To: design
Subject: kick-off, small six-axis robot arm

Our customers build loading cells for lathes and presses. They want a floor-mounted, six-axis industrial robot arm that they can bolt into their own machines and sell on. Plan for 300 a year.

What the cells need:
- 5 kg of gripper and workpiece at a working radius of 990 mm, measured from the shoulder axis to the tool flange.
- Repeatability of ±0.1 mm, two shifts a day.
- At least ±150° of turn at the base, and no joint slower than 200°/s.
- Mass below 65 kg, because the cells' decks are light.
- The deck has four M12 holes on a 212 mm square. The fixed base may be 300 mm wide and reach 250 mm behind the first axis, before the cables are plugged in.
- The tool face follows ISO 9409-1-31.5-4-M5, so that customers' grippers fit.
- Coolant mist and dust: IP54.
- 220 V and 2200 W for the arm. The controller goes in the customer's cabinet and is not part of this job.
- 6 bar air for the gripper, brought up inside the arm to a port at the elbow or beyond.
- If the power fails, the arm must hold its load. When power returns, it must know its position without a homing run.
- Routine adjustment has to be possible with the arm bolted to the deck. The customers' own fitters will do it, often in a tight cell.

The arm may cost us €7,000 in parts and labour. At this volume the tooling has to stay cheap.

We are a machine shop with a small assembly bay. There is no money for hardened production tools, and two fitters will build every arm, so nothing should need a special press or more than two pairs of hands.

# The design

**What the shoulder has to carry**

The worst case is the arm stretched out level with 5 kg at the flange. The load alone gives 5 × 9.81 × 0.99 = 49 Nm at the shoulder (J2). With the estimated link masses the total is about 180 Nm. The elbow (J3) sees about 60 Nm. The wrist joints see under 9 Nm, even with the load 50 mm beyond the flange.

I split the radius into 450 mm of upper arm, a forearm that runs 422 mm along and 55 mm above the elbow axis, and 115 mm from J5 to the tool face.

**Gears without play**

A planetary gearhead with 3 arcminutes of play moves the tool by 0.86 mm at 990 mm, against the ±0.1 mm asked for. So all six joints get bought strain-wave reducers. Each has its own crossed-roller output bearing, which saves us a bearing housing per joint.

**Why the shoulder has two sides**

At J1 a 750 W motor stands beside the axis and drives a hollow size 32 reducer by belt. The ratio is 81 × 40/32 = 101, and 2.39 Nm × 101 × 0.7 gives 169 Nm. The cables rise through the middle. A motor on the axis would close that hole and push the cables outside the turret.

The same drive at J2 would fall short: 169 Nm against 180. J2 therefore takes a 120:1 cup-type unit with its motor on the axis, which gives 2.39 × 120 × 0.75 = 215 Nm. That unit has no room for cables through it, so they leave the turret on the other side, through a hub with a 90 mm bore. A second arm cheek runs on a bearing on that hub.

So the upper arm is two cheeks, 135 mm apart, joined by a hollow bridge. The elbow's belt lies on one side and the cables on the other.

**Keeping the elbow and wrist narrow**

A 400 W motor on the J3 axis would stand at least 92 + 116 = 208 mm from the arm's mid-plane. Laid in the bridge, 247 mm from the joint, it stays under a cover that ends at 135 mm. Its belt and an 80:1 hollow unit give 1.27 × 101 × 0.7 = 90 Nm.

J5 has the same problem: 72 + 109 = 181 mm from the mid-plane with the motor on the axis. Its 150 W motor lies across the forearm instead, 127 mm from the joint, under a cover that ends at 98 mm. J4 uses the same motor inside the elbow. Both have 51 × 40/20 = 102:1 and are rated 18 Nm, after the sealed reducers' drag. J4 has a size 20 unit for its bearing: I estimate up to 170 Nm of tilt when J1 and J3 peak together, against 187 Nm allowed. That is too close for an estimate, so the tilt must be worked out from the finished masses before release.

Nothing has to pass through J6, so a 100 W motor sits on its axis in the wrist. That joint is rated 14 Nm.

**Only one bearing locates each joint along its axis**

J2, J3 and J5 have a second bearing opposite the reducer. Its outer ring slides in its seat with 0.5 mm of room behind, so it can't fight the reducer along the axis. The support cheek has no dowels. It centres itself on its two bearings before the bridge screws are tightened.

**Castings, because billets cost too much**

The drive cheek with its bridge would need a block of 600 × 182 × 190 mm, which is 56 kg of aluminium, about the mass of the whole arm. At €7,000 that is out. The links and heavy covers are sand cast in A356, heat treated to T6 and milled only where something seats or turns close by. Ten patterns make eleven castings, since one forearm cover fits both sides. They carry 2.5 mm of stock on machined faces. The links' straight sides have 1.1° of draft, the covers' rims 2°.

Round pieces are turned: the J4 collar from 6061, the hubs, adapters and tool flange from C45. Motor plates, sheet covers and gaskets are laser cut and need no tools. The grommets and J2 buffers are compression moulded in simple moulds.

At J2 eight M10 screws clamp a 5 mm cast floor. At 30 kN each, the bare heads would press on it with 283 MPa. A steel ring 3 mm thick brings that to 91 MPa if it spreads the load evenly, where the casting yields at about 165 MPa; the real spread is still to be worked out. Friction of 0.15 then holds 8 × 30 kN × 0.15 × 27.5 mm = 990 Nm, against a peak of 459 Nm.

**Shutting out coolant**

Flat covers lie on milled rims with 0.75 mm closed-cell foam squeezed to 0.5 mm. The curved turret lid and elbow cover lie on seats left as cast, which saves milling a curve. There the foam is 6 mm thick and spacers stop it at 4 mm, so a seat that strays by 0.8 mm still squeezes it by 20 to 47 %. V-rings seal J1 and J4, O-rings the two direct drives.

**Running into the ends**

J2, J3 and J5 meet polyurethane buffers 2° past their ranges. At J1 a lug on the turret meets a soft 12 mm pin that folds and is then replaced. J4 and J6 rely on the controller's limits.

**Cables that twist**

Six power cables, six encoder cables and a 4 mm air tube run inside. On its way up, the harness crosses J2 in a rolling loop, and J1, J3, J4 and J5 on the axis, where it twists. J4's loop is the tightest: I estimate 0.502 m free for 180°, or 359° a metre, against a cable rating of 360°. That leaves no margin, so the loop must get longer or J4's range smaller. The J5 and J6 leads part at four couplers in the elbow, so the forearm can come off with nothing cut. The air tube ends at a fitting in the elbow cover.

Every motor has a spring-applied brake and an absolute encoder. Two lithium cells behind the connector plate keep the turn counts.

**Building and adjusting it**

Assembly goes from the floor up: base, turret, J2 drive, drive cheek, elbow, support cheek, forearm, wrist. Each belted motor is joined to its plate, pulley and belt on the bench, and the belt slides over the reducer's flangeless pulley as the motor goes in. Leads are laid as the links go together, and slit grommets are sprung round them.

The J1 belt is tightened by a screw that faces the connector opening. J3 and J5 have jack screws under their covers, and J4 has eccentrics behind the elbow cover.

**Check against the brief**

- 5 kg: met by calculation for the static load, on estimated masses. J2 has 215 Nm for 180, J3 90 for 60, J4 and J5 18 for under 9.
- 990 mm: met. 450 + √(422² + 55²) + 115 = 990.6 mm. The tool flange is 8 mm thick for this; at 6 mm the arm would fall 1.4 mm short.
- ±0.1 mm: to be tested.
- Two shifts: to be tested. The harness is a wearing part, and the reducers' life under the loaded cycle has to be calculated.
- ±150° at the base: met by the model's ±170°. Whether the J1 buffers leave ±150° is to be checked once they are sized.
- 200°/s: met by the gearing, 225°/s at the slowest. At full speed every motor turns above its rated 3000 rpm, J2's at 4500. Lifting the level arm at 200°/s takes 180 × 3.49 / 0.75 = 838 W from J2's 750 W motor, so its overload must be checked against the torque curve, and the loaded cycle is to be tested.
- 65 kg: met, 55 kg.
- Deck: met. Holes on 212 mm, base 248 mm wide, 223 mm behind the axis with its connectors.
- Tool face: met in its diameters and hole pattern. The M5 threads are 8 mm deep, which limits the length of the customers' screws.
- IP54: to be tested. The long arm covers bow between their screws, so the first arm gets a spray test.
- 220 V: met. 2200 W: to be tested, since the motors' ratings add up to 2300 W. The brakes and encoders take 56 W, so I set the controller's cap on the motors' total draw at 2140 W; the loss of speed has to be worked out.
- Air: met, at the elbow.
- Holding without power: to be tested. A 3.2 Nm brake at J2 would give 384 Nm through the gear; the other joints need proof.
- Position after power-off: met, by the encoders and cells. At 0.3 mA the two 2.4 Ah cells last 16,000 hours without power, and must be changed in time.
- Adjustment on the deck: met by layout for the J3, J4 and J5 belts. J1's isn't shown: the spanner's reach past the J1 cables is to be tried, and if it falls short they must be rerouted.
- Two fitters and no special press: to be tested on the first arm. The support bearings' outer rings slide in by hand, but their inner rings are pressed on. The first arm's building hours will show whether two can make 300 a year.
- €7,000 and cheap tooling: not costed. Bought units, castings, labour, patterns and moulds need quotes or sums first. Castings, tool-free sheet and foam, unmilled curved seats and shared J4 and J5 motors help.

Some weak spots remain, and the first two must go. The J1 pin takes about 60 J, but the stretched arm at full speed brings about 105 J. The lug must get a polyurethane buffer on each side that takes the rest; its size has to be worked out, and it may cost some of J1's spare 20°. Replacing the J1 motor means lifting the arm off the deck, and the J2 motor needs the support cheek off. The bridge must get threaded bosses for lifting eyes, so that a hoist can set the arm on firm stands and steady it there for the J1 motor, and hold it up for the J2 motor, as J2's brake leaves with its motor. Their place and strength have to be worked out. Small voids may remain in the drive cheek and arm covers, so the first castings are to be sectioned. The reducers' faces must be checked against their data sheets before patterns are cut.

The model that follows has no J1 buffers, no lifting bosses and no margin in J4's loop yet, and I won't release it without them.

design.py (build123d, millimetres) builds the pieces and their assembly, and ends with product, the parts list, where each made piece names the folder of its shop programs. Part 1 of 4:

FILE: design.py
"""Six-axis industrial robot arm, 5 kg at 990 mm. Belts run on the -y side, the harness on the +y side."""

import functools
import itertools
import math
from collections import defaultdict
from typing import NamedTuple

from build123d import *


# ---------------------------------------------------------------- axes and pose
SHOULDER_Z, UPPER_ARM, ELBOW_RISE, FOREARM, FLANGE_REACH = 350, 450, 55, 422, 115
J2_POSE, J3_POSE, J5_POSE = 15.5, -8.5, -79  # J2 back from upright, J3 up from square, J5 up from straight

# ---------------------------------------------------------------- shop sizes
STOCK = 2.5  # machining stock on castings
DRAFT = 1.1
SLOPE = math.tan(math.radians(DRAFT))
PRINT = 25  # length of a core print
LEAD_IN = 0.5
EDGE_BREAK = 0.3  # the mill's chamfer on those edges of the castings that a hand meets
PLAY = 0.04  # comes off a pilot's diameter; it is the middle of H7/g6 on the large ones, whose bores are gauged
TIGHT = 0.02  # comes off the seat of a pin
SLIDING = 0.02  # is added to the seat of a bearing's outer ring
GASKET, RUBBER = 0.5, 0.6  # a flat gasket between milled faces, and the solid sheet under a connector or fitting
THIN_FOAM = 0.75  # under a cover: soft closed-cell foam, which follows the cover's bow between its screws
THICK_GASKET, FOAM = 4, 6  # on a seat that stays as cast: closed-cell EPDM foam, squeezed by 20 to 47 % where the seat strays 0.8
SPACER = (4.3, 7, THICK_GASKET)  # one in the foam at each screw sets that squeeze
FLOAT = 0.5  # behind a support bearing's sliding outer ring, so that only the reducer locates the joint along its axis
SQUEEZE = 0.6  # on the diameter of a soft piece in its seat
PITCH = {3: 0.5, 4: 0.7, 5: 0.8, 6: 1.0, 8: 1.25, 10: 1.5, 12: 1.75}
CLEAR = {3: 3.4, 4: 4.5, 5: 5.5, 6: 6.6, 8: 9, 10: 11}
HEAD = {3: 5.5, 4: 7, 5: 8.5, 6: 10, 8: 13, 10: 16}
COUNTERBORE = {3: 6.5, 4: 8, 5: 10, 6: 11}
WASHER = {4: (4.3, 9, 0.8), 5: (5.3, 10, 1), 6: (6.4, 12, 1.6), 8: (8.4, 16, 1.6)}
WAVE_WASHER = (4.3, 9, 0.5)
DRILL_POINT = 140
NOTCH, NOTCH_DEPTH = 4, 3  # each joint is at zero when a 4 mm gauge lies in the notches of both its links
OVERRUN = 2  # degrees from the end of a range to its buffer

# ---------------------------------------------------------------- base
FOOT, FOOT_TOP, FOOT_CORNER, FOOT_HOLES, FOOT_PAD, FOOT_RELIEF = 248, 20, 18, 212, 38, 3
DRUM_R, DRUM_TOP, DRUM_WALL, DRUM_BLEND = 105, 229, 7, 12
DRUM_MARK = 217  # a drilled mark, under the lug when J1 is at zero
BOX_HALF, BOX_BACK, BOX_BOTTOM, BOX_EDGE = 72, 192, 21, 8
BOX_ROOF = [(40, 226), (135, 226), (BOX_BACK + STOCK + 1, 213)]
STOP_X, STOP_D, STOP_FOOT, STOP_LENGTH = 122, 12, 182, 60
STOP_ROOT, STOP_WELL = 220, 20  # the soft pin is free from this height and folds into its well at 10 kN, taking about 60 J; the lug yields at 14 kN
DECK_Z, DECK, DECK_BORE = 196, 12, 146  # seat of the J1 reducer
SHELF_Z, J1_MOTOR_X = 147, 69.7  # centres of a 320-5M belt
HATCH_BACK, HATCH_SEAT, HATCH_RIM = 114, 6, 14  # opening under the drum
PANEL_Z, PANEL_HALF, PANEL_HEIGHT, PANEL_RIM, PANEL_T = 118, 66, 176, 14, 4  # connector plate
BASE_CLAMP, BASE_EARTH = (-82, 0, 150), (162, 42, 184)
DRAW_LUG_X, DRAW_LUG, DRAW_Y = 132, 10, -41  # the screw that tightens the J1 belt faces the connector opening

# ---------------------------------------------------------------- turret
SKIRT_Z = DRUM_TOP + 1
SKIRT_DOME = [(DRUM_R, 250), (DRUM_R - 5, 255.5), (80, 263), (55, 269)]
BARREL_R, JOINT_HALF, JOINT_WALL, COLUMN_BLEND = 80, 66, 13, 5
LUG_TIP, LUG_HALF, LUG_ROOT_HALF, LUG_TOP = 125, 8, 14, 244
LID_HALF, LID_ANGLE, LID_T, LID_SCREW_ANGLE, LID_SCREW_Y = 59, 62, 2, 53, 37
LID_SEAT_R, LID_WINDOW = BARREL_R - LID_T - THICK_GASKET, (43, 52)  # half angle and half width of the opening
LID_ROOM = (0.9, 1.2)  # round the lid in its cast recess: degrees at each end, mm at each side
TURRET_FLOOR, TURRET_BORE = 8, 72
J2_WELL, WELL_SEAL, J2_BOSS = 138.2, 136, 152  # the J2 reducer's flange is sunk in the turret: its well, the bore of the O-ring there, and the boss round them
J2_MOUTH = 140.5  # the well is widened down to the floor of the key's pocket, so that the O-ring passes the pocket's edges untouched
KEY_HOLE = 6  # lets a long key through that boss to a J1 screw

# ---------------------------------------------------------------- upper arm
CHEEK_IN, CHEEK_EDGE, CHEEK_OUT, SUPPORT_OUT, CHEEK_WALL = 67.5, 76, 122, 111, 7
CHEEK_TOP_R, CHEEK_BACK_R, CHEEK_FRONT_R, CHEEK_BEVEL_R = 70, 1020, 1000, (1380, 740)
COVER_EDGE, COVER_TOP, COVER_BAND = 8, 12.5, 80  # heights at the rim and of the flat; taper of the band between
COVER_WALL, COVER_SEAT = 4, 4
COVER_SCREWS = [(-15, 505), (-39, 284), (83, 305), (-44, 119), (83, 101), (-20, -65)]
BRIDGE_HALF, BRIDGE_SIDE, BRIDGE_ARCH, BRIDGE_WALL, BRIDGE_BLEND = 58, 48, 71, 6, 3
J3_CENTRES, J3_LEAN = 247.4, 6  # centres of a 675-5M belt
J3_RING_Y, J3_MOTOR_Y, J2_OUT_Y = 92, 90, 111
ARM_CLAMP, ARM_CLAMP_Y, ARM_CLAMP_LEAN = (20, 130), 98, 45  # it stands aslant between the loops of J2 and J3
ARM_RIBS, ARM_RIB_Y = (104, 278, 360), 90
CHEEK_FACED = (112, 345)  # the drive cheek's inner face is milled below and above these heights
J2_GRIP, J2_RING = 5, (74, 34, 3)  # the cheek's floor on the J2 output, and the steel ring under the screw heads: outside, bore, thickness
J2_TRAVEL, J3_TRAVEL, J5_TRAVEL = (-95, 65), (-55, 185), (-110, 110)
J2_BLOCK, J2_BLOCK_SPAN = (57.5, 72, 41), 46  # J2's stop block: radii and height, degrees
J2_KEY, J2_KEY_CORNER = (78, 36, 9), 3.5  # its foot is a key in the turret, which so takes the blow: reach, width, depth
J2_KEY_FLOOR = 3  # the wall that closes the key's pocket from the turret's inside
J2_BUFFER, J2_BUFFER_SPAN = (59.5, 72.5), 55  # an arc behind each round head: radii, degrees; its 33 cm3 take 105 J in 20 mm at under 10 kN

# ---------------------------------------------------------------- elbow
ELBOW_R, NOSE_R, NOSE_X, ELBOW_WALL, ELBOW_BLEND = 66, 61, -101, 6, 8
CHIN = [(NOSE_X - 12, 61), (NOSE_X, 61), (-88, 62), (-77, 67), (-67, 77), (-55, 92), (-30, 104), (0, 106)]  # x, depth under the J4 axis
BACK_ANGLE, BACK_FLAT, BACK_R, BACK_TOP, BACK_BOTTOM = 20, 40, 88, 67, -70  # the back: an arc, a flat, then the barrel
BACK_HALF, BACK_TIP, BACK_T = 54, 14, 2  # its cover
J4_SEAT_X, J4_PAD_X, J4_CENTRES = -108, -59, 39.3  # centres of a 171-3M belt
ECCENTRIC = (18, 2, 4, 3)  # it pushes the J4 motor plate: diameter, throw, key, thickness
ELBOW_WEB, ELBOW_BORE, ELBOW_SIDE = 10, 88, 12
J4_SHELF = 12  # the motor plate's pads stand on shelves so thick, with the nose cored out behind them
COMB_X, COMB_Z, COMB_PITCH, COMB_REACH = -12, 51, 14, 17  # the holder of the four couplers: its middle, their spacing, and how far they stand off the wall
COMB_BAR, COMB_CLIP, COMB_BARB = (52, 11, 9), 1.3, 0.3

# ---------------------------------------------------------------- forearm
COLLAR_R, COLLAR_FACE, COLLAR_WALL, COLLAR_PCD = 60, -150, 6, 108
FLANGE_T, NECK_R, NECK_BORE = 8, 45, 76
NECK_BLEND = 6  # behind the flange; the cut for the screw heads runs out on it at a blunt angle
FORK_HALF, FORK_R, FORK_ROOT, FORK_CROTCH, FORK_GAP, FORK_WALL = 47, 55, -209, -340, 41.5, 7
FORK_BELT, FORK_CABLE = -81.5, 68
FORK_RELIEF, FORK_FACED = 1.5, 115  # the prongs are cast so far behind their round pads, which are faced to this diameter
PAD_BEVEL = 1  # cast on each pad's edge, so that facing leaves no sharp one
SWELL = [(-204, 48), (-222, 55), (-245, 56), (-272, 52), (-302, 47.5), (-332, 44)]  # x, half height of the fork's root
FORE_COVER_END, FORE_COVER_T = -230, 5
FORE_SCREWS = [(-FOREARM - 48, 0), (-332, 40), (-332, -40), (-238, 40), (-238, -40)]
RIDGE = [(41, 33, 9.5), (35, 26, 16)]  # radius, half width, height of each step
RIDGE_RAMP = (-275, -243)
J5_CENTRES, J5_PAD_Y, J5_HUB_Y, J5_HUB_BORE = 127.1, -64, 52, 66  # centres of a 345-3M belt

# ---------------------------------------------------------------- wrist
WRIST_HALF, WRIST_NOSE_R, WRIST_NOSE, WRIST_BLEND = 40, 39.5, 67, 4
HOOD_LENGTH, HOOD_HALF, HOOD_TOP, CAP_T = 92, 35, 60, 4
J6_RING, J6_RING_STEP, J6_RING_GAP = 21, 11, 0.3  # from the nose: the black ring's face, its step and its skirt
HOOD_WINDOW = (62, 55)
J5_OUT_Y, WRIST_WEB, WRIST_BORE = -38, 8, 61
TOOL_D, TOOL_PILOT, TOOL_RECESS, TOOL_PCD, TOOL_PIN = 42, 40, 20, 31.5, 5  # ISO 9409-1-31.5-4-M5


# ---------------------------------------------------------------- drives, to catalogue sizes
class Motor(NamedTuple):
    """AC servo with brake and encoder. Its face is z = 0, its shaft points to +z; stator, brake and length are measured back from the face."""
    name: str
    frame: float
    corners: float
    pilot: float
    pcd: float
    screw: int
    screws: int
    flange: float
    shaft: float
    shaft_length: float
    key: float
    stator: float
    brake_d: float
    brake: float
    encoder_d: float
    length: float
    grams: tuple  # stator, rotor, brake, encoder


class Hollow(NamedTuple):
    """Strain-wave unit with a hollow input shaft. The back of its fixed ring is z = 0, its output faces +z."""
    name: str
    d: float
    ring: float
    ring_pcd: float
    ring_screw: int
    pilot: float
    cover: float
    out: float
    out_pcd: float
    out_screw: int
    out_places: int  # 16 of them have a screw
    shaft: float
    bore: float
    shaft_end: float
    shaft_pcd: float  # of six M3 in the shaft's end; the smallest size has none
    grams: tuple  # housing, output, wave generator


class Cup(NamedTuple):
    """Strain-wave unit for a motor's shaft. The back of its flange is z = 0, its output faces +z."""
    name: str
    d: float
    flange: float
    pcd: float
    screw: int
    screws: int
    pilot: float
    spigot: float
    hub: float  # the wave generator stands so far behind the flange
    body: float
    race: float
    out_d: float
    out: float
    out_pcd: float
    out_screw: int
    out_screws: int
    out_thread: float
    out_bore: float
    adapter_d: float
    adapter: float
    motor_face: float
    cord: float
    grams: tuple


class Form(NamedTuple):
    """HTD teeth. A pulley's groove has a round bottom, flanks that open by flare degrees, and rounded tips; tooth and height are the belt's."""
    pitch: float
    groove: float
    depth: float
    flare: float
    tip: float
    pitch_line: float
    tooth: float
    height: float
    back: float


class Drive(NamedTuple):
    """Toothed belt from a motor's pulley to a reducer's; middle is the belt's distance from the motor's face."""
    width: float
    motor_teeth: int
    middle: float
    form: Form


class Plate(NamedTuple):
    """Motor plate that slides along its x."""
    length: float
    width: float
    t: float
    slot_x: float
    slot_y: float
    screw: int
    travel: float


class Hub(NamedTuple):
    """Support hub; its flange lies on z = 0. seat: of the grommet in its bore, which stands at floor; first: the angle of its first screw."""
    d: float
    flange: float
    pcd: float
    screw: int
    pilot: float
    bore: float
    bearing: tuple
    seat: float = 0
    floor: float = 0
    first: float = 30


class Stop(NamedTuple):
    """An arc groove that a pin or block runs in, with a polyurethane buffer in a round pocket at each end."""
    radius: float
    width: float
    depth: float
    buffer: tuple  # diameter, length
    buffer_radius: float
    travel: tuple
    pin: tuple = ()

    @property
    def end(self):
        """Degrees from the middle of the metal between the groove's ends to each buffer."""
        reach = math.degrees(math.asin((self.buffer[0] + self.pin[0]) / 2 / self.buffer_radius)) if self.pin else J2_BUFFER_SPAN + J2_BLOCK_SPAN / 2
        return round(180 - (self.travel[1] - self.travel[0]) / 2 - OVERRUN - reach, 1)


class Seal(NamedTuple):
    """V-ring on a spigot; its lip runs on a stainless ring in the other link."""
    name: str
    shaft: float
    body: float
    height: float
    fitted: float
    ring: tuple  # bore, outside, thickness


class Tube(NamedTuple):
    """Cable tube through a hollow reducer; its flange lies on z = 0, and its head ends in the seat of a grommet."""
    flange: float
    t: float
    pcd: float
    pilot: float
    pilot_length: float
    outside: float
    bore: float
    length: float
    seat: float
    head: float


MOTOR_750 = Motor("AC servo motor 220 V 750 W 2.39 Nm, 80 frame, oil seal, 24 V brake, 23-bit absolute encoder", 80, 106, 70, 90, 6, 4, 8, 19, 35, 6, 66, 76, 96, 54, 120, (1500, 650, 620, 130))
MOTOR_400 = Motor("AC servo motor 220 V 400 W 1.27 Nm, 60 frame, oil seal, 24 V brake, 23-bit absolute encoder", 60, 82, 50, 70, 5, 4, 7, 14, 30, 5, 64, 58, 94, 46, 116, (860, 340, 400, 100))
MOTOR_100 = Motor("AC servo motor 220 V 100 W 0.32 Nm, 40 frame, oil seal, 24 V brake, 23-bit absolute encoder", 40, 54, 30, 46, 4, 2, 5, 8, 25, 3, 50, 38, 77, 36, 97, (320, 100, 170, 60))
MOTOR_150 = Motor("AC servo motor 220 V 150 W 0.48 Nm, 6000 rpm at most, 40 frame, oil seal, 24 V brake, 23-bit absolute encoder", 40, 54, 30, 46, 4, 2, 5, 8, 25, 3, 62, 38, 89, 36, 109, (400, 130, 170, 60))
SHG_32 = Hollow("strain wave reducer SHG-32-80-2UH, hollow shaft, crossed-roller output", 142, 20, 132, 5, 115, 9, 46, 100, 5, 16, 45, 36, 16, 40.5, (1470, 1700, 690))
SHG_25 = Hollow("strain wave reducer SHG-25-80-2UH, hollow shaft, crossed-roller output", 110, 17, 102, 4, 90, 7, 40, 77, 4, 16, 38, 29, 13, 33.5, (710, 980, 390))
SHG_20 = Hollow("strain wave reducer SHG-20-50-2UH, hollow shaft, crossed-roller output", 90, 14, 84, 3, 75, 6, 36, 62, 3, 16, 30, 21, 11, 25.5, (470, 660, 250))
SHG_17 = Hollow("strain wave reducer SHG-17-50-2UH, hollow shaft, crossed-roller output", 80, 14, 74, 3, 64, 6, 34, 54, 3, 20, 25, 19, 14, 0, (330, 470, 175))
CSG_32 = Cup("strain wave reducer CSG-32-120-2UH, crossed-roller output", 138, 12, 125, 6, 12, 113, 3, 5, 52, 96, 80, 57, 55, 10, 8, 15, 26, 138, 8, 12, 1.5, (1750, 870, 580))
CSG_14 = Cup("strain wave reducer CSG-14-80-2UH, crossed-roller output", 73, 7, 65, 4, 8, 56, 2, 7, 33, 42, 31, 34, 23, 4, 6, 8, 11, 72, 5, 10, 1, (380, 80, 60))
REDUCER_TEETH = 40
HTD_5M, HTD_3M = Form(5, 3.2, 2.2, 6, 0.48, 0.57, 3.05, 2.06, 1.7), Form(3, 1.9, 1.28, 9, 0.26, 0.38, 1.78, 1.17, 1.2)
J1_DRIVE, J3_DRIVE, WRIST_DRIVE = Drive(15, 32, 30, HTD_5M), Drive(15, 32, 24.5, HTD_5M), Drive(9, 20, 21, HTD_3M)
J1_PLATE, J3_PLATE, WRIST_PLATE = Plate(82, 118, 8, 24, 50, 6, 6), Plate(62, 96, 6, 20, 41, 5, 6), Plate(40, 66, 5, 9, 27.5, 4, 4)
BLOCK = (10, 26, 8)  # tension block: along the jack screw, across, high
BLOCK_HOLES, BLOCK_GAP, JACK_Z, JACK_LENGTH = 16, 4, 3.5, 16
BEARING_6820, BEARING_6812, BEARING_6810 = (100, 125, 13), (60, 78, 10), (50, 65, 7)
J2_STOP = Stop(65, 16, 34, (20, 33), 68, J2_TRAVEL)
J3_STOP = Stop(54, 14, 12, (20, 12), 53, J3_TRAVEL, (12, 30))
J5_STOP = Stop(46, 8, 5, (10, 5), 46, J5_TRAVEL, (6, 16))
J2_BLOCK_ANGLE, J3_PIN_ANGLE = -90 - sum(J2_TRAVEL) / 2, 90 - sum(J3_TRAVEL) / 2  # halfway through its range each stands in the middle of its groove
J2_HUB = Hub(136, 8, 123, 5, CSG_32.pilot, 90, BEARING_6820, 92, 17)
J3_HUB = Hub(125, 8, 98, 4, ELBOW_BORE, 46, BEARING_6812, 50, -8, J3_PIN_ANGLE + 30)
J5_HUB = Hub(84, 5, 75, 4, J5_HUB_BORE, 40, BEARING_6810)
HUB_SHOULDER = 2
J2_FUNNEL = 9  # the J2 hub's bore opens so much a side toward the motor, whose end stands in it
J1_SEAL, J4_SEAL = Seal("V-140L", 140, 6, 6.5, 8, (145, 162, 1)), Seal("V-95A", 95, 6.8, 6, 9, (97, 114, 1))
J1_TUBE, J4_TUBE = Tube(TURRET_BORE + 2 * PLAY, 7, 0, 37, 2, 33, 30, 91, 40, 13), Tube(48, 3, 40, 30, 5, 18.5, 16, 88, 22, 45)  # J1's has no screws: its flange is pressed into the turret
GROMMET = 10
CLAMP = (32, 17, 56)  # inside width and height, hole spacing
CLAMP_T, CLAMP_WIDTH, CLAMP_FOOT = 1.5, 12, 6
TRUNK_BUNDLE = (29, 13.5)  # the cables under a clamp: width and height
CLIP, CLIP_BAND, CLIP_REACH, CLIP_FOOT = 34, 2.5, 28, 2  # DIN 3016 P-clip: bore, band with its lining, screw to middle, both feet
CELL_D, CELL_LENGTH = 14.5, 50.5  # IEC size AA
HOLDER, HOLDER_EAR, CELL_AT = (34, 12, 42), 3, (8, 8.8)  # width, height, hole spacing; a cell's axis
BOARD, BOARD_HOLES, BOARD_LIFT = (96, 44, 1.6), (88, 36), 12
POWER_FLANGE, POWER_HOLES, POWER_CUTOUT = (93, 43), (83, 32), (65, 35)  # heavy-duty connector, size 10B
SIGNAL_FLANGE, SIGNAL_HOLES, SIGNAL_D, AIR_D, AIR_ROOM = 33, 25, 22, 12, 23
ON_PANEL = {"power": (14, 50), "signal": (-30, -54), "air": (-42, 38), "battery": (18, -46), "board": (0, 4), "earth": (-44, 60)}


# ---------------------------------------------------------------- frames
def facing(way, x=0, y=0, z=0):
    """A frame at a point whose z is the named axis."""
    normal = Vector(*(float(way[0] + "1") * (way[1] == k) for k in "XYZ"))
    return Location(Plane((x, y, z), x_dir=(0, 1, 0) if way[1] == "X" else (1, 0, 0), z_dir=normal))


def polar(r, angle):
    return r * math.cos(math.radians(angle)), r * math.sin(math.radians(angle))


def ring(frame, pcd, count, start=0):
    return [frame * Pos(*polar(pcd / 2, start + 360 * k / count)) for k in range(count)]


def corners(frame, x, y):
    return [frame * Pos(i * x, j * y) for i, j in ((1, 1), (-1, 1), (-1, -1), (1, -1))]


def on_side(y, points):
    """Frames that look outward on the side face at y."""
    return [facing("+Y" if y > 0 else "-Y", x, y, z) for x, z in points]


def lifted(places, height):
    return [place * Pos(0, 0, height) for place in places]


FLIP = Rot(180, 0, 0)
WORLD = Location()
ARM = Pos(0, 0, SHOULDER_Z) * Rot(0, J2_POSE, 0)
ELBOW = ARM * Pos(0, 0, UPPER_ARM) * Rot(0, J3_POSE, 0)
FORE = ELBOW * Pos(0, 0, ELBOW_RISE)
WRIST = FORE * Pos(-FOREARM, 0, 0) * Rot(0, 90 + J5_POSE, 0)

# Each drive's frame in the link that carries it; a motor's x points away from its reducer.
J1_AT = Pos(0, 0, DECK_Z)
J1_MOTOR_AT = Pos(J1_MOTOR_X, 0, SHELF_Z - J1_PLATE.t)
PANEL_AT = facing("+X", BOX_BACK, 0, PANEL_Z)
J2_AT = facing("-Y", 0, CSG_32.out - J2_OUT_Y, SHOULDER_Z)
J2_HUB_AT = facing("+Y", 0, JOINT_HALF, SHOULDER_Z)
J3_AT = facing("+Y", 0, -J3_RING_Y, UPPER_ARM)
BRIDGE_AT = facing("-Y", 0, 0, UPPER_ARM) * Rot(0, 0, J3_LEAN - 90) * Pos(J3_CENTRES, 0, 0)
J3_MOTOR_AT = BRIDGE_AT * Pos(0, 0, J3_MOTOR_Y)
J3_HUB_AT = facing("+Y", 0, JOINT_HALF, 0)
J4_AT = facing("-X", J4_SEAT_X, 0, ELBOW_RISE)
J4_MOTOR_AT = facing("-X", J4_PAD_X + WRIST_PLATE.t, 0, ELBOW_RISE - J4_CENTRES) * Rot(0, 0, 90)
COLLAR_AT = facing("-X", COLLAR_FACE, 0, 0)
J5_AT = facing("+Y", -FOREARM, J5_OUT_Y - SHG_17.out, 0)
J5_MOTOR_AT = facing("-Y", J5_CENTRES - FOREARM, J5_PAD_Y, 0)
J5_HUB_AT = facing("+Y", -FOREARM, J5_HUB_Y, 0)
J6_AT = facing("-Z", 0, 0, -WRIST_NOSE)
J6_MOTOR_AT = J6_AT * Rot(0, 0, 90) * Pos(0, 0, -CSG_14.motor_face)


# ---------------------------------------------------------------- features
class Holes(NamedTuple):
    """Holes that run along each place's -z. kind: drill, flat, tap or ream; sink: a counterbore above the place (diameter, height)."""
    places: list
    d: float
    depth: float
    kind: str = "drill"
    sink: tuple = ()

    @property
    def drill(self):
        return {"tap": round(self.d - PITCH.get(self.d, 0) + 0.01, 1), "ream": round(self.d - 0.2, 1)}.get(self.kind, self.d)

    @property
    def drill_depth(self):
        return self.depth + {"tap": 2 * PITCH.get(self.d, 0), "ream": 1}.get(self.kind, 0)

    @property
    def point(self):
        return 0 if self.kind == "flat" else self.drill / 2 / math.tan(math.radians(DRILL_POINT / 2))


class Bore(NamedTuple):
    """A stepped bore along its place's -z: (diameter, depth) of each step. cored: the hole as cast."""
    place: Location
    steps: list
    cored: float

    def lead_in(self, k):
        d, depth = self.steps[k]
        above = self.steps[k - 1] if k else (math.inf, 0)
        return LEAD_IN * (depth - above[1] >= 3 and above[0] - d >= 3)


def tapped(places, size, depth):
    return Holes(places, size, depth, "tap")


def clearance(places, size, depth, sink=0):
    return Holes(places, CLEAR[size], depth + 1, sink=(COUNTERBORE[size], sink) if sink else ())


def profile(points):
    """A half section (r, z) for a revolve about Z."""
    points = [p for k, p in enumerate(points) if math.dist(p, points[k - 1]) > 1e-6]
    with BuildSketch(Plane.XZ) as half:
        with BuildLine():
            Polyline(points, close=True)
        make_face()
    return half.sketch


def broken(points, size=LEAD_IN):
    """The same anticlockwise half section with a chamfer on each square outside corner."""
    result = []
    for a, p, b in zip([points[-1], *points], points, [*points[1:], points[0]]):
        before, after = math.dist(a, p), math.dist(p, b)
        turn = ((p[0] - a[0]) * (b[1] - p[1]) - (p[1] - a[1]) * (b[0] - p[0])) / before / after
        if turn > 0.99 and p[0] > 0 and min(before, after) > 3 * size:
            result += [tuple(u + (v - u) * size / run for u, v in zip(p, q)) for q, run in ((a, before), (b, after))]
        else:
            result.append(p)
    return result


def revolved(points):
    with BuildPart() as solid:
        revolve(profile(points), Axis.Z)
    return solid.part


def rod(frame, d, z0, z1, mode=Mode.ADD):
    """Feature: a cylinder on a frame's z axis."""
    with Locations(frame * Pos(0, 0, (z0 + z1) / 2)):
        Cylinder(d / 2, abs(z1 - z0), mode=mode)


def slab(frame, length, width, z0, z1, corner=0, mode=Mode.ADD):
    """Feature: a block with rounded corners on a frame's z axis."""
    with BuildSketch(Plane(frame * Pos(0, 0, z0)), mode=Mode.PRIVATE) as plan:
        RectangleRounded(length, width, corner) if corner else Rectangle(length, width)
    extrude(plan.sketch, z1 - z0, mode=mode)


def between(x, y, z, mode=Mode.ADD):
    """Feature: a block between limits."""
    with Locations([tuple(sum(span) / 2 for span in (x, y, z))]):
        Box(*(abs(span[1] - span[0]) for span in (x, y, z)), mode=mode)


def cut(*features):
    """Feature: holes and bores."""
    for feature in features:
        if isinstance(feature, Bore):
            points, top, places = [(0, 0)], 0, [feature.place]
            for k, (d, depth) in enumerate(feature.steps):
                lead = feature.lead_in(k)
                points += [(d / 2 + lead, -top), (d / 2, -top - lead), (d / 2, -depth)]
                top = depth
            points.append((0, -top))
        else:
            r, core, places = feature.d / 2, feature.drill / 2, feature.places
            sink, height = feature.sink or (feature.d, 1)
            points = [(0, height), (sink / 2, height), (sink / 2, 0), (r, 0), (r, -feature.depth), (core, -feature.depth), (core, -feature.drill_depth), (0, -feature.drill_depth - feature.point)]
        tool = revolved(points)
        with Locations(places):
            add(tool, mode=Mode.SUBTRACT)


def motor_holes(motor, frame=WORLD):
    return ring(frame, motor.pcd, motor.screws, 45)


def ring_holes(unit, frame=WORLD):
    return ring(frame, unit.ring_pcd, 12, 15)


def output_holes(unit, frame=WORLD):
    """Of 20 places, every fifth is left free."""
    places = ring(frame * Pos(0, 0, unit.out), unit.out_pcd, unit.out_places, 180 / unit.out_places)
    return [place for k, place in enumerate(places) if unit.out_places == 16 or k % 5 != 2]


def flange_holes(unit, frame=WORLD):
    return ring(frame, unit.pcd, unit.screws, 180 / unit.screws)


def cup_output_holes(unit, frame=WORLD):
    return ring(frame * Pos(0, 0, unit.out), unit.out_pcd, unit.out_screws, 22.5 if unit is CSG_32 else 7.5)


def hub_holes(hub, frame=WORLD):
    return ring(frame, hub.pcd, 6, hub.first)


def tube_holes(tube, frame=WORLD):
    return ring(frame, tube.pcd, 3)


def buffers_at(stop, frame):
    return [frame * Pos(*polar(stop.buffer_radius, side * stop.end)) for side in (1, -1)]


def buffer_pockets(stop, frame, above=0):
    return Holes(lifted(buffers_at(stop, frame), above), stop.buffer[0], above + stop.depth, "flat")


def stop_groove(stop, frame):
    """Feature: the groove, from one buffer's pocket round to the other's."""
    with BuildSketch(Plane(frame), mode=Mode.PRIVATE) as groove:
        with BuildLine(mode=Mode.PRIVATE):
            arc = CenterArc((0, 0), stop.radius, stop.end, 360 - 2 * stop.end)
        SlotArc(arc, stop.width)
    extrude(groove.sketch, -stop.depth, mode=Mode.SUBTRACT)


def notch(frame, length=8):
    """Feature: a zero notch, from a round end at the frame's origin out over the edge that lies along x."""
    with BuildSketch(Plane(frame), mode=Mode.PRIVATE) as slot:
        SlotCenterPoint((length / 2, 0), (0, 0), NOTCH)
    extrude(slot.sketch, -NOTCH_DEPTH, mode=Mode.SUBTRACT)


def slot_holes(plate, frame=WORLD):
    return corners(frame, plate.slot_x, plate.slot_y)


def block_at(plate, frame):
    """The tension block stands on the plate's seat, on the reducer's side."""
    return frame * Pos(-plate.length / 2 - BLOCK_GAP - BLOCK[0] / 2, 0, 0)


def block_holes(frame=WORLD):
    return [frame * Pos(0, side * BLOCK_HOLES / 2) for side in (1, -1)]


def clamp_holes(size, frame=WORLD):
    return [frame * Pos(side * size[2] / 2, 0) for side in (1, -1)]


J1_SEAT = J1_MOTOR_AT * Pos(0, 0, J1_PLATE.t) * FLIP
J1_DRAW_AT = facing("+X", DRAW_LUG_X, DRAW_Y, SHELF_Z - J1_PLATE.t / 2)
J3_BLOCK_AT = block_at(J3_PLATE, J3_MOTOR_AT)
J4_SEAT = J4_MOTOR_AT * Pos(0, 0, WRIST_PLATE.t) * FLIP
ECCENTRICS_AT = [J4_SEAT * Pos(-(WRIST_PLATE.length + ECCENTRIC[0]) / 2, side * WRIST_PLATE.slot_y) * Rot(0, 0, side * 90) for side in (1, -1)]
J5_BLOCK_AT = block_at(WRIST_PLATE, J5_MOTOR_AT)
BASE_CLAMP_AT = facing("-Z", *BASE_CLAMP)
BASE_EARTH_AT = facing("+X", *BASE_EARTH)
ARM_CLAMP_AT = on_side(ARM_CLAMP_Y, [ARM_CLAMP])[0] * Rot(0, 0, -ARM_CLAMP_LEAN)


# ================================================================ base
# Each casting has a skin (its outside, overlong where it is faced) and a room (what its cores leave free).
HATCH_SCREWS = [facing("-Z", x, y, HATCH_SEAT) for x, y in [*(polar(DRUM_R, a) for a in (70, 125, 180, 235, 290)), (110, BOX_HALF), (110, -BOX_HALF)]]
PANEL_SCREWS = [PANEL_AT * Pos(side * (PANEL_HALF - 7), k * (PANEL_HEIGHT / 2 - 8)) for side in (1, -1) for k in (1, 0, -1)]
BASE_SEAT = Bore(Pos(0, 0, DRUM_TOP), [J1_SEAL.ring[1:], (DECK_BORE, DRUM_TOP - DECK_Z), (SHG_32.pilot, DRUM_TOP - DECK_Z + DECK + 1)], SHG_32.pilot - 2 * STOCK)
BASE_HOLES = {
    "floor": Holes(corners(Pos(0, 0, FOOT_TOP - FOOT_HOLES / 2 * SLOPE), FOOT_HOLES / 2, FOOT_HOLES / 2), 13.5, FOOT_TOP - 1),  # for M12 floor bolts
    "stop": Holes([Pos(STOP_X, 0, STOP_ROOT)], STOP_D - TIGHT, STOP_ROOT - STOP_FOOT, "ream", (STOP_WELL, DRUM_TOP - STOP_ROOT)),
    "reducer": tapped(ring_holes(SHG_32, J1_AT), 5, DECK + 2),
    "dowels": Holes([facing("-Z", side * 92.5, side * 92.5, 0) for side in (1, -1)], 6, 9, "ream"),
    "hatch": tapped(HATCH_SCREWS, 4, 8),
    "motor": tapped(slot_holes(J1_PLATE, J1_SEAT), 6, 16),
    "draw": clearance([J1_DRAW_AT], 5, DRAW_LUG, STOCK + 1),
    "clamp": tapped([BASE_CLAMP_AT], 6, 12),
    "panel": tapped(PANEL_SCREWS, 4, 10),
    "earth": tapped([BASE_EARTH_AT], 4, 8),
    "mark": Holes([facing("-X", -DRUM_R, 0, DRUM_MARK)], 4, 1.5),
}
BASE_ZERO = Pos(NOTCH / 2 - DRUM_R, 0, DRUM_TOP) * Rot(0, 0, 180)


def hatch_outline(grow):
    """The opening under the drum, grown all round."""
    with BuildSketch() as plan:
        Circle(DRUM_R - DRUM_WALL + grow)
        with Locations(((HATCH_BACK + grow / 2) / 2, 0)):
            RectangleRounded(HATCH_BACK + grow / 2, 2 * (BOX_HALF - DRUM_WALL + grow), 6 + grow / 2)
        fillet([v for v in plan.vertices() if abs(abs(v.Y) - (BOX_HALF - DRUM_WALL + grow)) < 0.01 and v.X < DRUM_R - 10], 20)
    return plan.sketch


def box_profile(inset, back):
    (x0, z0), (x1, z1), (x2, z2) = BOX_ROOF
    with BuildSketch(Plane.XZ) as side:
        with BuildLine():
            roof = Line((x0, z0 - inset), (x1, z1 - inset))
            TangentArc((x1, z1 - inset), (back, z2 - inset + (x2 - back) * 0.4), tangent=(1, 0))
            Polyline((back, z2 - inset + (x2 - back) * 0.4), (back, BOX_BOTTOM + inset), (x0, BOX_BOTTOM + inset), roof @ 0)
        make_face()
    return side.sketch


@functools.cache
def base_skin():
    with BuildPart() as box:
        extrude(box_profile(-1, BOX_ROOF[2][0]), BOX_HALF, both=True, taper=DRAFT)
        fillet([e for e in box.edges() if abs(abs(e.center().Y) - BOX_HALF) < 0.01 and e.center().X > 50 and e.center().Z > BOX_BOTTOM + 10], BOX_EDGE)
    with BuildPart() as skin:
        with BuildSketch(Plane.XY.offset(-10)):
            with BuildLine():
                nose = FOOT / 2 + FOOT / 4 * SLOPE
                Polyline((nose, 0), (FOOT / 2 - 1, FOOT / 2), (1 - FOOT / 2, FOOT / 2), (-nose, 0), close=True)
            make_face()
            fillet([v for v in vertices() if abs(v.Y) > 1], FOOT_CORNER)
        extrude(amount=FOOT_TOP + 20)
        with BuildSketch(Plane.YZ):
            Polygon((-FOOT, FOOT_TOP - FOOT * SLOPE), (0, FOOT_TOP), (FOOT, FOOT_TOP - FOOT * SLOPE), (FOOT, 60), (-FOOT, 60), align=None)
        extrude(amount=FOOT, both=True, mode=Mode.SUBTRACT)
        fillet([e for e in skin.faces().sort_by(Axis.Z)[-1].edges() if e.center().Y > 1], 3)
        mirror(about=Plane.XZ)
        with BuildSketch(Plane.XZ):
            with BuildLine():
                low = FOOT_TOP - 3
                blend = RadiusArc((DRUM_R + DRUM_BLEND + 2, low), (DRUM_R, low + DRUM_BLEND + 2), DRUM_BLEND + 2)
                Polyline(blend @ 1, (DRUM_R, DRUM_TOP + 10), (0, DRUM_TOP + 10), (0, low - 5), (DRUM_R + DRUM_BLEND + 2, low - 5), blend @ 0)
            make_face()
        revolve(axis=Axis.Z)
        add(box.part)
        with BuildSketch(Plane.XY.offset(FOOT_TOP - 5)) as waist:
            Circle(DRUM_R - 0.2)
            with Locations((60, 0)):
                Rectangle(120, 2 * BOX_HALF - 0.4)
            fillet([v for v in waist.vertices() if 60 < v.X < 100], 50)
            with Locations((70, 0)):
                Rectangle(70, FOOT, mode=Mode.INTERSECT)
        extrude(amount=BOX_ROOF[1][1] - BOX_EDGE - FOOT_TOP + 5)
        between((DRUM_R - 10, FOOT / 2 - 2), (0.3 - BOX_HALF, BOX_HALF - 0.3), (FOOT_TOP - 5, BOX_BOTTOM + 3))
    return skin.part


@functools.cache
def base_room():
    inside = BOX_HALF - DRUM_WALL
    with BuildPart() as room:
        with BuildSketch(Plane.XZ):
            top, deck = DRUM_TOP - 11, DECK_Z - DECK
            Polygon((0, 0), (DRUM_R - DRUM_WALL, 0), (DRUM_R - DRUM_WALL, top), (DECK_BORE / 2 + 12, top), (DECK_BORE / 2 + 8, deck), (0, deck), align=None)
            fillet([v for v in vertices() if v.Y > 100 and v.X > 1], 5)
        revolve(axis=Axis.Z)
        with BuildPart() as box:
            extrude(box_profile(DRUM_WALL, BOX_BACK - 13), inside, both=True)
            fillet([e for e in box.edges() if e.center().X > 45], 5)
            rod(WORLD, DECK_BORE + 24, DECK_Z - DECK - 0.5, DRUM_TOP, Mode.SUBTRACT)
        extrude(Pos(0, 0, -PRINT) * hatch_outline(0), PRINT + 60)
        slab(PANEL_AT, 2 * (PANEL_HALF - PANEL_RIM), PANEL_HEIGHT - 2 * PANEL_RIM, -20, PRINT, 6)
        revolve(profile([(0, deck - 1), (BASE_SEAT.cored / 2, deck - 1), (BASE_SEAT.cored / 2, DECK_Z + STOCK), (DECK_BORE / 2 - STOCK, DECK_Z + STOCK), (DECK_BORE / 2 - STOCK, DRUM_TOP + PRINT), (0, DRUM_TOP + PRINT)]), Axis.Z)
        # Shelves for the motor plate, a lug for its draw screw, another for the cable clip, bosses for the stop pin and the earth screw.
        for side in (1, -1):
            between((J1_MOTOR_X - 36, J1_MOTOR_X + 36), (side * 42, side * DRUM_R), (SHELF_Z + 2, SHELF_Z + 12), Mode.SUBTRACT)
            slab(Pos(J1_MOTOR_X, side * J1_PLATE.slot_y), 66, 15, SHELF_Z - STOCK, SHELF_Z + 13, 7, Mode.SUBTRACT)
        slab(J1_DRAW_AT * Pos(-11, 0), 38, 15, -DRAW_LUG, 1.5, 6, Mode.SUBTRACT)
        slab(BASE_CLAMP_AT * Pos(-8, 0), 32, 16, -10, -1, 5, Mode.SUBTRACT)
        rod(BASE_CLAMP_AT, 15, -9, STOCK, Mode.SUBTRACT)
        rod(Pos(STOP_X, 0), STOP_WELL + 8, STOP_FOOT - 7, DRUM_TOP, Mode.SUBTRACT)
        slab(BASE_EARTH_AT * Pos(11, 0), 34, 12, -14, -2, 5, Mode.SUBTRACT)
        rod(BASE_EARTH_AT, 11, -3, STOCK, Mode.SUBTRACT)
    return room.part


def make_base():
    with BuildPart() as base:
        add(base_skin())
        between((-FOOT, BOX_BACK), (-FOOT, FOOT), (0, DRUM_TOP), Mode.INTERSECT)
        add(base_room(), mode=Mode.SUBTRACT)
        free = FOOT / 2 - FOOT_PAD
        between((-free, free), (-FOOT, FOOT), (0, FOOT_RELIEF), Mode.SUBTRACT)
        between((-FOOT, FOOT), (-free, free), (0, FOOT_RELIEF), Mode.SUBTRACT)
        extrude(hatch_outline(HATCH_RIM), HATCH_SEAT, mode=Mode.SUBTRACT)
        between((5, HATCH_BACK - 5), (-62, 62), (SHELF_Z - 5, SHELF_Z), Mode.SUBTRACT)
        rod(BASE_CLAMP_AT, 18, 0, 5, Mode.SUBTRACT)
        rod(BASE_EARTH_AT, 14, 0, 5, Mode.SUBTRACT)
        cut(BASE_SEAT, *BASE_HOLES.values())
        notch(BASE_ZERO)
    return base.part


# ================================================================ turret
J1_OUT_Z = DECK_Z + SHG_32.out
SPIGOT_Z, SEAL_Z = DRUM_TOP - 7, DRUM_TOP + J1_SEAL.fitted  # the V-ring sits on this spigot, against its shoulder
LID_SCREWS = [Pos(0, y, SHOULDER_Z) * Rot(0, a, 0) * Pos(0, 0, LID_SEAT_R) for a in (LID_SCREW_ANGLE, -LID_SCREW_ANGLE) for y in (LID_SCREW_Y, -LID_SCREW_Y)]
J2_SEAT_Y = J2_OUT_Y - CSG_32.out - CSG_32.adapter
J2_BOSS_Y, J2_MOUTH_Y = J2_SEAT_Y - JOINT_WALL, JOINT_HALF - J2_KEY[2]
J2_BLOCK_AT = J2_AT * Rot(0, 0, J2_BLOCK_ANGLE) * Pos(0, 0, CSG_32.flange)
UNDER_BOSS = [place for place in output_holes(SHG_32, J1_AT) if place.position.Y < -J2_BOSS_Y]
TURRET_BORES = {
    "J1": Bore(facing("-Z", 0, 0, SPIGOT_Z), [(SHG_32.pilot, J1_OUT_Z - SPIGOT_Z), (TURRET_BORE, J1_OUT_Z - SPIGOT_Z + TURRET_FLOOR + STOCK + 1)], TURRET_BORE - 2 * STOCK),
    "mouth": Bore(facing("-Y", 0, -JOINT_HALF, SHOULDER_Z), [(J2_MOUTH, JOINT_HALF - J2_MOUTH_Y)], J2_WELL - 2 * STOCK),
    "J2": Bore(facing("-Y", 0, -J2_MOUTH_Y, SHOULDER_Z), [(J2_WELL, J2_MOUTH_Y - J2_SEAT_Y), (CSG_32.pilot, J2_MOUTH_Y - J2_BOSS_Y + 1)], CSG_32.pilot - 2 * STOCK),
    "hub": Bore(J2_HUB_AT, [(J2_HUB.pilot, JOINT_WALL + 1)], J2_HUB.pilot - 2 * STOCK),
}
TURRET_HOLES = {
    "J1": clearance([place * FLIP for place in output_holes(SHG_32, J1_AT)], 5, TURRET_FLOOR + STOCK),
    "J2": tapped(flange_holes(CSG_32, J2_AT * Pos(0, 0, -CSG_32.adapter)), 6, JOINT_WALL + 2),
    "hub": tapped(hub_holes(J2_HUB, J2_HUB_AT), 5, JOINT_WALL + 2),
    "lid": tapped(LID_SCREWS, 4, 9),
    "lower keys": Holes([place * FLIP for place in UNDER_BOSS], KEY_HOLE, 62),
    "upper keys": Holes(lifted(UNDER_BOSS, SHOULDER_Z + LID_SEAT_R - J1_OUT_Z), KEY_HOLE, 28),
}
TURRET_SPOT = SHG_32.out_pcd + 14
TURRET_ZEROS = {"J1": (facing("-Z", NOTCH / 2 - DRUM_R, 0, SKIRT_Z) * Rot(0, 0, 180), LUG_TIP - DRUM_R + 8), "J2": (facing("-Y", BARREL_R - NOTCH / 2, -JOINT_HALF, SHOULDER_Z), 8)}


def j2_key_outline(play=0):
    """The stop block's key, or its pocket, which opens into the reducer's well."""
    reach, width, _ = J2_KEY
    with BuildSketch(mode=Mode.PRIVATE) as outline:
        with Locations((reach - width / 2, 0)):
            RectangleRounded(width - play, width - play, J2_KEY_CORNER)
    return outline.sketch


@functools.cache
def turret_skin():
    with BuildPart() as skin:
        with BuildSketch(Plane.XZ):
            with BuildLine():
                edge = TangentArc(SKIRT_DOME[:2], tangent=(0, 1))
                Spline(SKIRT_DOME[1:], tangents=[edge % 1, (-1, 0.25)])
                Polyline(SKIRT_DOME[-1], (0, SKIRT_DOME[-1][1]), (0, SPIGOT_Z - 10), (DRUM_R, SPIGOT_Z - 10), SKIRT_DOME[0])
            make_face()
        revolve(axis=Axis.Z)
        with BuildSketch(Plane.XY.offset(SKIRT_DOME[0][1] - 5)) as column:
            front, half = BARREL_R - 0.4, JOINT_HALF - 0.5
            Polygon((0, -half), (front, -half + front * SLOPE), (front, half - front * SLOPE), (0, half), (-front, half - front * SLOPE), (-front, -half + front * SLOPE), align=None)
            fillet([v for v in column.vertices() if abs(v.X) > 1], 5)
        extrude(amount=SHOULDER_Z - SKIRT_DOME[0][1] + 5)
        fillet(skin.edges(Select.NEW), COLUMN_BLEND)
        rod(facing("+Y", 0, 0, SHOULDER_Z), 2 * BARREL_R, -JOINT_HALF - 10, JOINT_HALF + 10)
        with BuildSketch(Plane.YZ.offset(5 - DRUM_R)):
            with Locations((0, (LUG_TOP + SKIRT_Z - 4) / 2)):
                RectangleRounded(2 * LUG_ROOT_HALF, LUG_TOP - SKIRT_Z + 8, 3)
        with BuildSketch(Plane.YZ.offset(-LUG_TIP)):
            with Locations((0, (LUG_TOP + SKIRT_Z - 4) / 2)):
                RectangleRounded(2 * LUG_HALF, LUG_TOP - SKIRT_Z + 2, 2)
        loft()
    return skin.part

@functools.cache
def turret_room():
    inside, floor = JOINT_HALF - JOINT_WALL, J1_OUT_Z + TURRET_FLOOR + STOCK
    with BuildPart() as room:
        with BuildSketch(Plane.XZ):
            with Locations((0, SHOULDER_Z)):
                Circle(LID_SEAT_R - 7)
            with Locations((0, (floor + 3 + SHOULDER_Z) / 2)):
                Rectangle(2 * BARREL_R - 15, SHOULDER_Z - floor - 3)
        extrude(amount=inside, both=True)
        fillet([e for e in room.edges() if e.bounding_box().max.Z < floor + 4], 4)
        rod(WORLD, TURRET_SPOT + 2, floor, floor + 26)
        between((-BARREL_R, BARREL_R), (-JOINT_HALF, J2_KEY[2] + J2_KEY_FLOOR - JOINT_HALF), (floor + 14, SHOULDER_Z), Mode.SUBTRACT)  # a pad behind the key's pocket
        rod(facing("-Y", 0, 0, SHOULDER_Z), J2_BOSS, J2_BOSS_Y, JOINT_HALF, Mode.SUBTRACT)
        rod(facing("-Y", 0, 0, SHOULDER_Z), J2_WELL - 2 * STOCK, J2_SEAT_Y + STOCK, JOINT_HALF + PRINT)
        rod(facing("+Y", 0, 0, SHOULDER_Z), TURRET_BORES["J2"].cored, -JOINT_HALF - PRINT, JOINT_HALF + PRINT)
        rod(WORLD, TURRET_BORES["J1"].cored, J1_OUT_Z - 5, floor + 1)
        rod(WORLD, SHG_32.pilot - 2 * STOCK, SPIGOT_Z - PRINT, J1_OUT_Z - STOCK)
        # The window under the lid, and the lid's recess.
        slab(Pos(0, (inside - J2_BOSS_Y) / 2), 106, inside + J2_BOSS_Y - 1, SHOULDER_Z + 30, SHOULDER_Z + BARREL_R + 5, 18)
        with BuildSketch(Plane.XZ):
            with BuildLine():
                ends = [(x, SHOULDER_Z + z) for a in (90 - LID_ANGLE - LID_ROOM[0], 90 + LID_ANGLE + LID_ROOM[0]) for x, z in [polar(LID_SEAT_R, a)]]
                ThreePointArc(ends[0], (0, SHOULDER_Z + LID_SEAT_R), ends[1])
                reach, top = polar(BARREL_R + 3, 90 - LID_ANGLE - LID_ROOM[0]), SHOULDER_Z + BARREL_R + PRINT
                Polyline(ends[1], (-reach[0], SHOULDER_Z + reach[1]), (-reach[0], top), (reach[0], top), (reach[0], SHOULDER_Z + reach[1]), ends[0])
            make_face()
        extrude(amount=LID_HALF + LID_ROOM[1], both=True)
        # A ring pocket lightens the skirt from below.
        with BuildSketch(Plane.XZ):
            Polygon((0, SPIGOT_Z - PRINT), (DRUM_R - 8, SPIGOT_Z - PRINT), (DRUM_R - 8, 247), (J1_SEAL.shaft / 2 + 5, 250), (J1_SEAL.shaft / 2 + 4, SPIGOT_Z - STOCK), (0, SPIGOT_Z - STOCK), align=None)
            fillet([v for v in vertices() if v.Y > 240], 5)
        revolve(axis=Axis.Z)
    return room.part


def make_turret():
    with BuildPart() as turret:
        add(turret_skin())
        between((-FOOT, FOOT), (-FOOT, FOOT), (0, SKIRT_Z), Mode.SUBTRACT)
        rod(WORLD, J1_SEAL.ring[1], SKIRT_Z, SEAL_Z, Mode.SUBTRACT)
        revolve(profile(broken([(0, SPIGOT_Z), (J1_SEAL.shaft / 2, SPIGOT_Z), (J1_SEAL.shaft / 2, SEAL_Z + 3), (0, SEAL_Z + 3)])), Axis.Z)
        for side in (1, -1):
            rod(facing("+Y", 0, 0, SHOULDER_Z), 2 * BARREL_R + 1, side * JOINT_HALF, side * (JOINT_HALF + 11), Mode.SUBTRACT)
        add(turret_room(), mode=Mode.SUBTRACT)
        rod(WORLD, TURRET_SPOT, J1_OUT_Z + TURRET_FLOOR, J1_OUT_Z + TURRET_FLOOR + 6, Mode.SUBTRACT)
        cut(*TURRET_BORES.values(), *TURRET_HOLES.values())
        extrude(J2_BLOCK_AT * j2_key_outline(), -J2_KEY[2], mode=Mode.SUBTRACT)
        for zero in TURRET_ZEROS.values():
            notch(*zero)
    return turret.part


# ================================================================ upper arm
def cheek_arc(side, radius):
    """Centre of the bowed edge that touches both end circles, and where it touches them; side 1 is the back."""
    low, high = radius - side * BARREL_R, radius - side * CHEEK_TOP_R
    z = (low**2 - high**2 + UPPER_ARM**2) / (2 * UPPER_ARM)
    centre = Vector(-math.sqrt(low**2 - z**2), z)
    return centre, [(Vector(0, end) - centre).normalized() for end in (0, UPPER_ARM)]


def cheek_outline(inset, y=0, radii=(CHEEK_BACK_R, CHEEK_FRONT_R)):
    """The cheek's outline, drawn in by inset, on the plane at y."""
    with BuildSketch(Plane.XZ.offset(-y)) as outline:
        with BuildLine():
            ends = []
            for side, radius in zip((1, -1), radii):
                centre, (low, high) = cheek_arc(side, radius)
                reach = radius - side * inset
                ThreePointArc(centre + low * reach, centre + (low + high).normalized() * reach, centre + high * reach)
                ends.append((centre + low * reach, centre + high * reach))
            ThreePointArc(ends[0][0], (0, inset - BARREL_R), ends[1][0])
            ThreePointArc(ends[0][1], (0, UPPER_ARM + CHEEK_TOP_R - inset), ends[1][1])
        make_face()
    return outline.sketch


def rim_inside(inset, boss):
    """What the cheek's rim and its screw bosses enclose."""
    with BuildSketch() as opening:
        add(Plane.XZ.to_local_coords(cheek_outline(inset)))
        for x, z in COVER_SCREWS:
            outward = Vector(x, z - min(max(z, 0), UPPER_ARM)).normalized()
            SlotCenterPoint(Vector(x, z) + outward * 10, (x, z), 2 * boss, mode=Mode.SUBTRACT)
        fillet([v for v in opening.vertices() if sum(e.distance_to(v) < 0.01 and (e.geom_type == GeomType.CIRCLE and e.radius > 50) for e in opening.edges()) == 1], 4)
    return opening.sketch


def bridge_section(inset, y):
    half, side, arch = BRIDGE_HALF - inset, BRIDGE_SIDE - inset * 0.5, BRIDGE_ARCH - inset
    with BuildSketch(Plane(BRIDGE_AT * Pos(0, 0, -y))) as section:
        with BuildLine():
            ThreePointArc((side, -half), (arch, 0), (side, half))
            Line((side, half), (-side, half))
            ThreePointArc((-side, half), (-arch, 0), (-side, -half))
            Line((-side, -half), (side, -half))
        make_face()
        fillet(section.vertices(), 6)
    return section.sketch


def cheek_tray(side):
    """A cheek's outside, from its inner face to beyond its rim."""
    rim = (SUPPORT_OUT if side > 0 else CHEEK_OUT) + STOCK
    inner = (rim - CHEEK_EDGE) * SLOPE
    with BuildPart() as tray:
        loft([cheek_outline(0, side * rim), cheek_outline(inner, side * CHEEK_EDGE), cheek_outline(inner + 0.4, side * CHEEK_IN, CHEEK_BEVEL_R)], ruled=True)
    return tray.part


def cheek_pocket(side):
    """The pocket behind the cover."""
    floor, rim = CHEEK_IN + CHEEK_WALL, SUPPORT_OUT if side > 0 else CHEEK_OUT
    with BuildPart() as pocket:
        extrude(Plane.XZ.offset(-side * (CHEEK_EDGE + 3)) * rim_inside(CHEEK_WALL, 6), rim + PRINT / 2 - CHEEK_EDGE - 3, dir=(0, side, 0))
        fillet(pocket.faces().sort_by(Axis.Y)[0 if side > 0 else -1].edges(), 3)
        loft([cheek_outline(CHEEK_WALL + 14, side * (CHEEK_EDGE + 4)), cheek_outline(CHEEK_WALL + 15, side * floor, CHEEK_BEVEL_R)], ruled=True)
    return pocket.part


J2_OUT_AT = Pos(0, 0, -SHOULDER_Z) * J2_AT
BRIDGE_END = BRIDGE_AT * Pos(0, 0, -CHEEK_IN) * FLIP
BRIDGE_SCREWS = corners(BRIDGE_END, 38, 43)
BRIDGE_WINDOW, BRIDGE_BOSS, SUPPORT_WINDOW = (118, 66), 13, (86, 60)
J2_FLOOR_Y = J2_OUT_Y - 3
J2_STOP_AT = facing("+Y", 0, J2_STOP.depth - J2_FLOOR_Y, 0) * Rot(0, 0, -90)
J2_RING_AT = facing("-Y", 0, -J2_OUT_Y - J2_GRIP, 0)
DRIVE_ZEROS = [facing("+Y", end - NOTCH / 2 - 1, -CHEEK_IN, z) for z, end in ((0, BARREL_R), (UPPER_ARM, CHEEK_TOP_R))]
DRIVE_BORES = {
    "J2": Bore(facing("+Y", 0, -CHEEK_IN, 0), [(2 * J2_STOP.radius + J2_STOP.width, J2_FLOOR_Y - J2_STOP.depth - CHEEK_IN), (CSG_32.pilot + 2, J2_FLOOR_Y - CHEEK_IN), (CSG_32.out_d, J2_OUT_Y - CHEEK_IN)], 0),
    "J3": Bore(facing("+Y", 0, -CHEEK_IN, UPPER_ARM), [(SHG_25.d + 2, J3_RING_Y - CHEEK_IN), (SHG_25.pilot, J3_RING_Y - CHEEK_IN + 11)], SHG_25.pilot - 2 * STOCK),
}
DRIVE_HOLES = {
    "J2": clearance(lifted(cup_output_holes(CSG_32, J2_OUT_AT), J2_GRIP), CSG_32.out_screw, J2_GRIP),
    "plug": tapped(on_side(-CHEEK_OUT, [(0, 0)]), 12, CHEEK_OUT - J2_OUT_Y + 4),  # over the screw of J2's wave generator
    "motor": tapped(slot_holes(J3_PLATE, J3_MOTOR_AT), 5, 12),
    "block": tapped(block_holes(J3_BLOCK_AT), 4, 10),
    "cover": tapped(on_side(-CHEEK_OUT, COVER_SCREWS), 4, 10),
    "J3": tapped(ring_holes(SHG_25, J3_AT), 4, 12),
    "bridge": tapped(BRIDGE_SCREWS, 8, 20),
    "fixture": clearance(corners(BRIDGE_AT * Pos(0, 0, CHEEK_IN + CHEEK_WALL), 50, 19), 6, CHEEK_WALL + 1),  # inside the bridge; it is screwed down by them while its seats are bored
    "buffers": buffer_pockets(J2_STOP, J2_STOP_AT, J2_FLOOR_Y - J2_STOP.depth - CHEEK_IN),
}


@functools.cache
def drive_cheek_skin():
    """Its inner face has stock at both ends, wherever the turret and the elbow run past it."""
    with BuildPart() as skin:
        add(cheek_tray(-1))
        extrude(bridge_section(-1.3, -CHEEK_IN - 1), 2 * CHEEK_IN + 1 + STOCK, dir=(0, 1, 0), taper=DRAFT)
        fillet(skin.edges(Select.NEW), BRIDGE_BLEND)
        with BuildPart():
            loft([cheek_outline(1.5, -CHEEK_IN - 0.5, CHEEK_BEVEL_R), cheek_outline(2, STOCK - CHEEK_IN, CHEEK_BEVEL_R)], ruled=True)
            between((-FOOT, FOOT), (-FOOT, FOOT), CHEEK_FACED, Mode.SUBTRACT)
    return skin.part


@functools.cache
def drive_cheek_room():
    with BuildPart() as room:
        add(cheek_pocket(-1))
        rod(facing("-Y"), 2 * BARREL_R - 2.5, 0, CHEEK_OUT + STOCK - 0.5, Mode.SUBTRACT)
        for place in buffers_at(J2_STOP, J2_STOP_AT):
            rod(place, J2_STOP.buffer[0] + 12, -J2_STOP.depth - 5, CHEEK_OUT, Mode.SUBTRACT)
        rod(facing("-Y", 0, 0, UPPER_ARM), 2 * CHEEK_TOP_R - 11, 0, J3_RING_Y + 10, Mode.SUBTRACT)
        for side in (1, -1):
            slab(J3_MOTOR_AT * Pos(0, side * J3_PLATE.slot_y), 56, 14, -20, STOCK, 6, Mode.SUBTRACT)
        slab(J3_BLOCK_AT * Pos(-1, 0), 12, 28, -20, STOCK, 5, Mode.SUBTRACT)
        for z in (118, 325):  # ribs across the tray
            between((-BARREL_R, 2 * BARREL_R), (0, -J3_MOTOR_Y), (z - 3, z + 3), Mode.SUBTRACT)
        extrude(bridge_section(BRIDGE_WALL + 1, 1 - CHEEK_IN), 2 * CHEEK_IN - 27, dir=(0, 1, 0))
        slab(BRIDGE_AT * Pos(4, 0), 76, BRIDGE_WINDOW[1], 0, CHEEK_OUT, 6)
        slab(BRIDGE_AT, *BRIDGE_WINDOW, -CHEEK_IN - PRINT, 0, 14)
        # The recesses of the two reducers; in J2's a lug stands between the buffers.
        with BuildPart():
            rod(facing("-Y"), DRIVE_BORES["J2"].steps[0][0] - 2 * STOCK, CHEEK_IN - PRINT, J2_FLOOR_Y - STOCK)
            with BuildSketch(Plane(J2_STOP_AT * Pos(0, 0, STOCK))):
                Polygon((0, 0), polar(2 * BARREL_R, -J2_STOP.end), polar(2 * BARREL_R, J2_STOP.end), align=None)
                Circle(DRIVE_BORES["J2"].steps[1][0] / 2 - STOCK, mode=Mode.SUBTRACT)
            extrude(amount=-J2_STOP.depth - STOCK, mode=Mode.SUBTRACT)
        rod(facing("-Y", 0, 0, UPPER_ARM), DRIVE_BORES["J3"].steps[0][0] - 2 * STOCK, CHEEK_IN - PRINT, J3_RING_Y - STOCK)
        rod(facing("-Y", 0, 0, UPPER_ARM), DRIVE_BORES["J3"].cored, CHEEK_IN, CHEEK_OUT)
    return room.part


def make_drive_cheek():
    with BuildPart() as cheek:
        add(drive_cheek_skin())
        between((-FOOT, FOOT), (-CHEEK_OUT, CHEEK_IN), (-FOOT, 3 * FOOT), Mode.INTERSECT)
        add(drive_cheek_room(), mode=Mode.SUBTRACT)
        for span in ((-FOOT, CHEEK_FACED[0] + 1), (CHEEK_FACED[1] - 1, 3 * FOOT)):
            between((-FOOT, FOOT), (-CHEEK_IN, 0), span, Mode.SUBTRACT)
        slab(J3_MOTOR_AT * Pos(-8, 0), 84, 98, 0, 5, mode=Mode.SUBTRACT)
        with BuildSketch(Plane(J2_RING_AT)):
            Circle(J2_RING[0] / 2 + 1)
            Circle(J2_RING[1] / 2 - 1, mode=Mode.SUBTRACT)
        extrude(amount=CHEEK_OUT - J2_OUT_Y, mode=Mode.SUBTRACT)
        stop_groove(J2_STOP, J2_STOP_AT)
        cut(*DRIVE_BORES.values(), *DRIVE_HOLES.values())
        for zero in DRIVE_ZEROS:
            notch(zero)
    return cheek.part


def hub_seat(hub, z):
    """Room for a hub's flange, then its bearing's seat and shoulder."""
    _, outside, width = hub.bearing
    face = JOINT_HALF + hub.flange - CHEEK_IN
    seat = face + HUB_SHOULDER + width
    return Bore(facing("-Y", 0, CHEEK_IN, z), [(hub.d + 3, face + 1), (outside + SLIDING, seat + FLOAT), (outside - 6, seat + 6)], outside - 6 - 2 * STOCK)


SUPPORT_BORES = {"J2": hub_seat(J2_HUB, 0), "J3": hub_seat(J3_HUB, UPPER_ARM)}
J3_STOP_AT = SUPPORT_BORES["J3"].place * Pos(0, 0, -SUPPORT_BORES["J3"].steps[0][1]) * Rot(0, 0, 90)
JACK_RECESS = 5
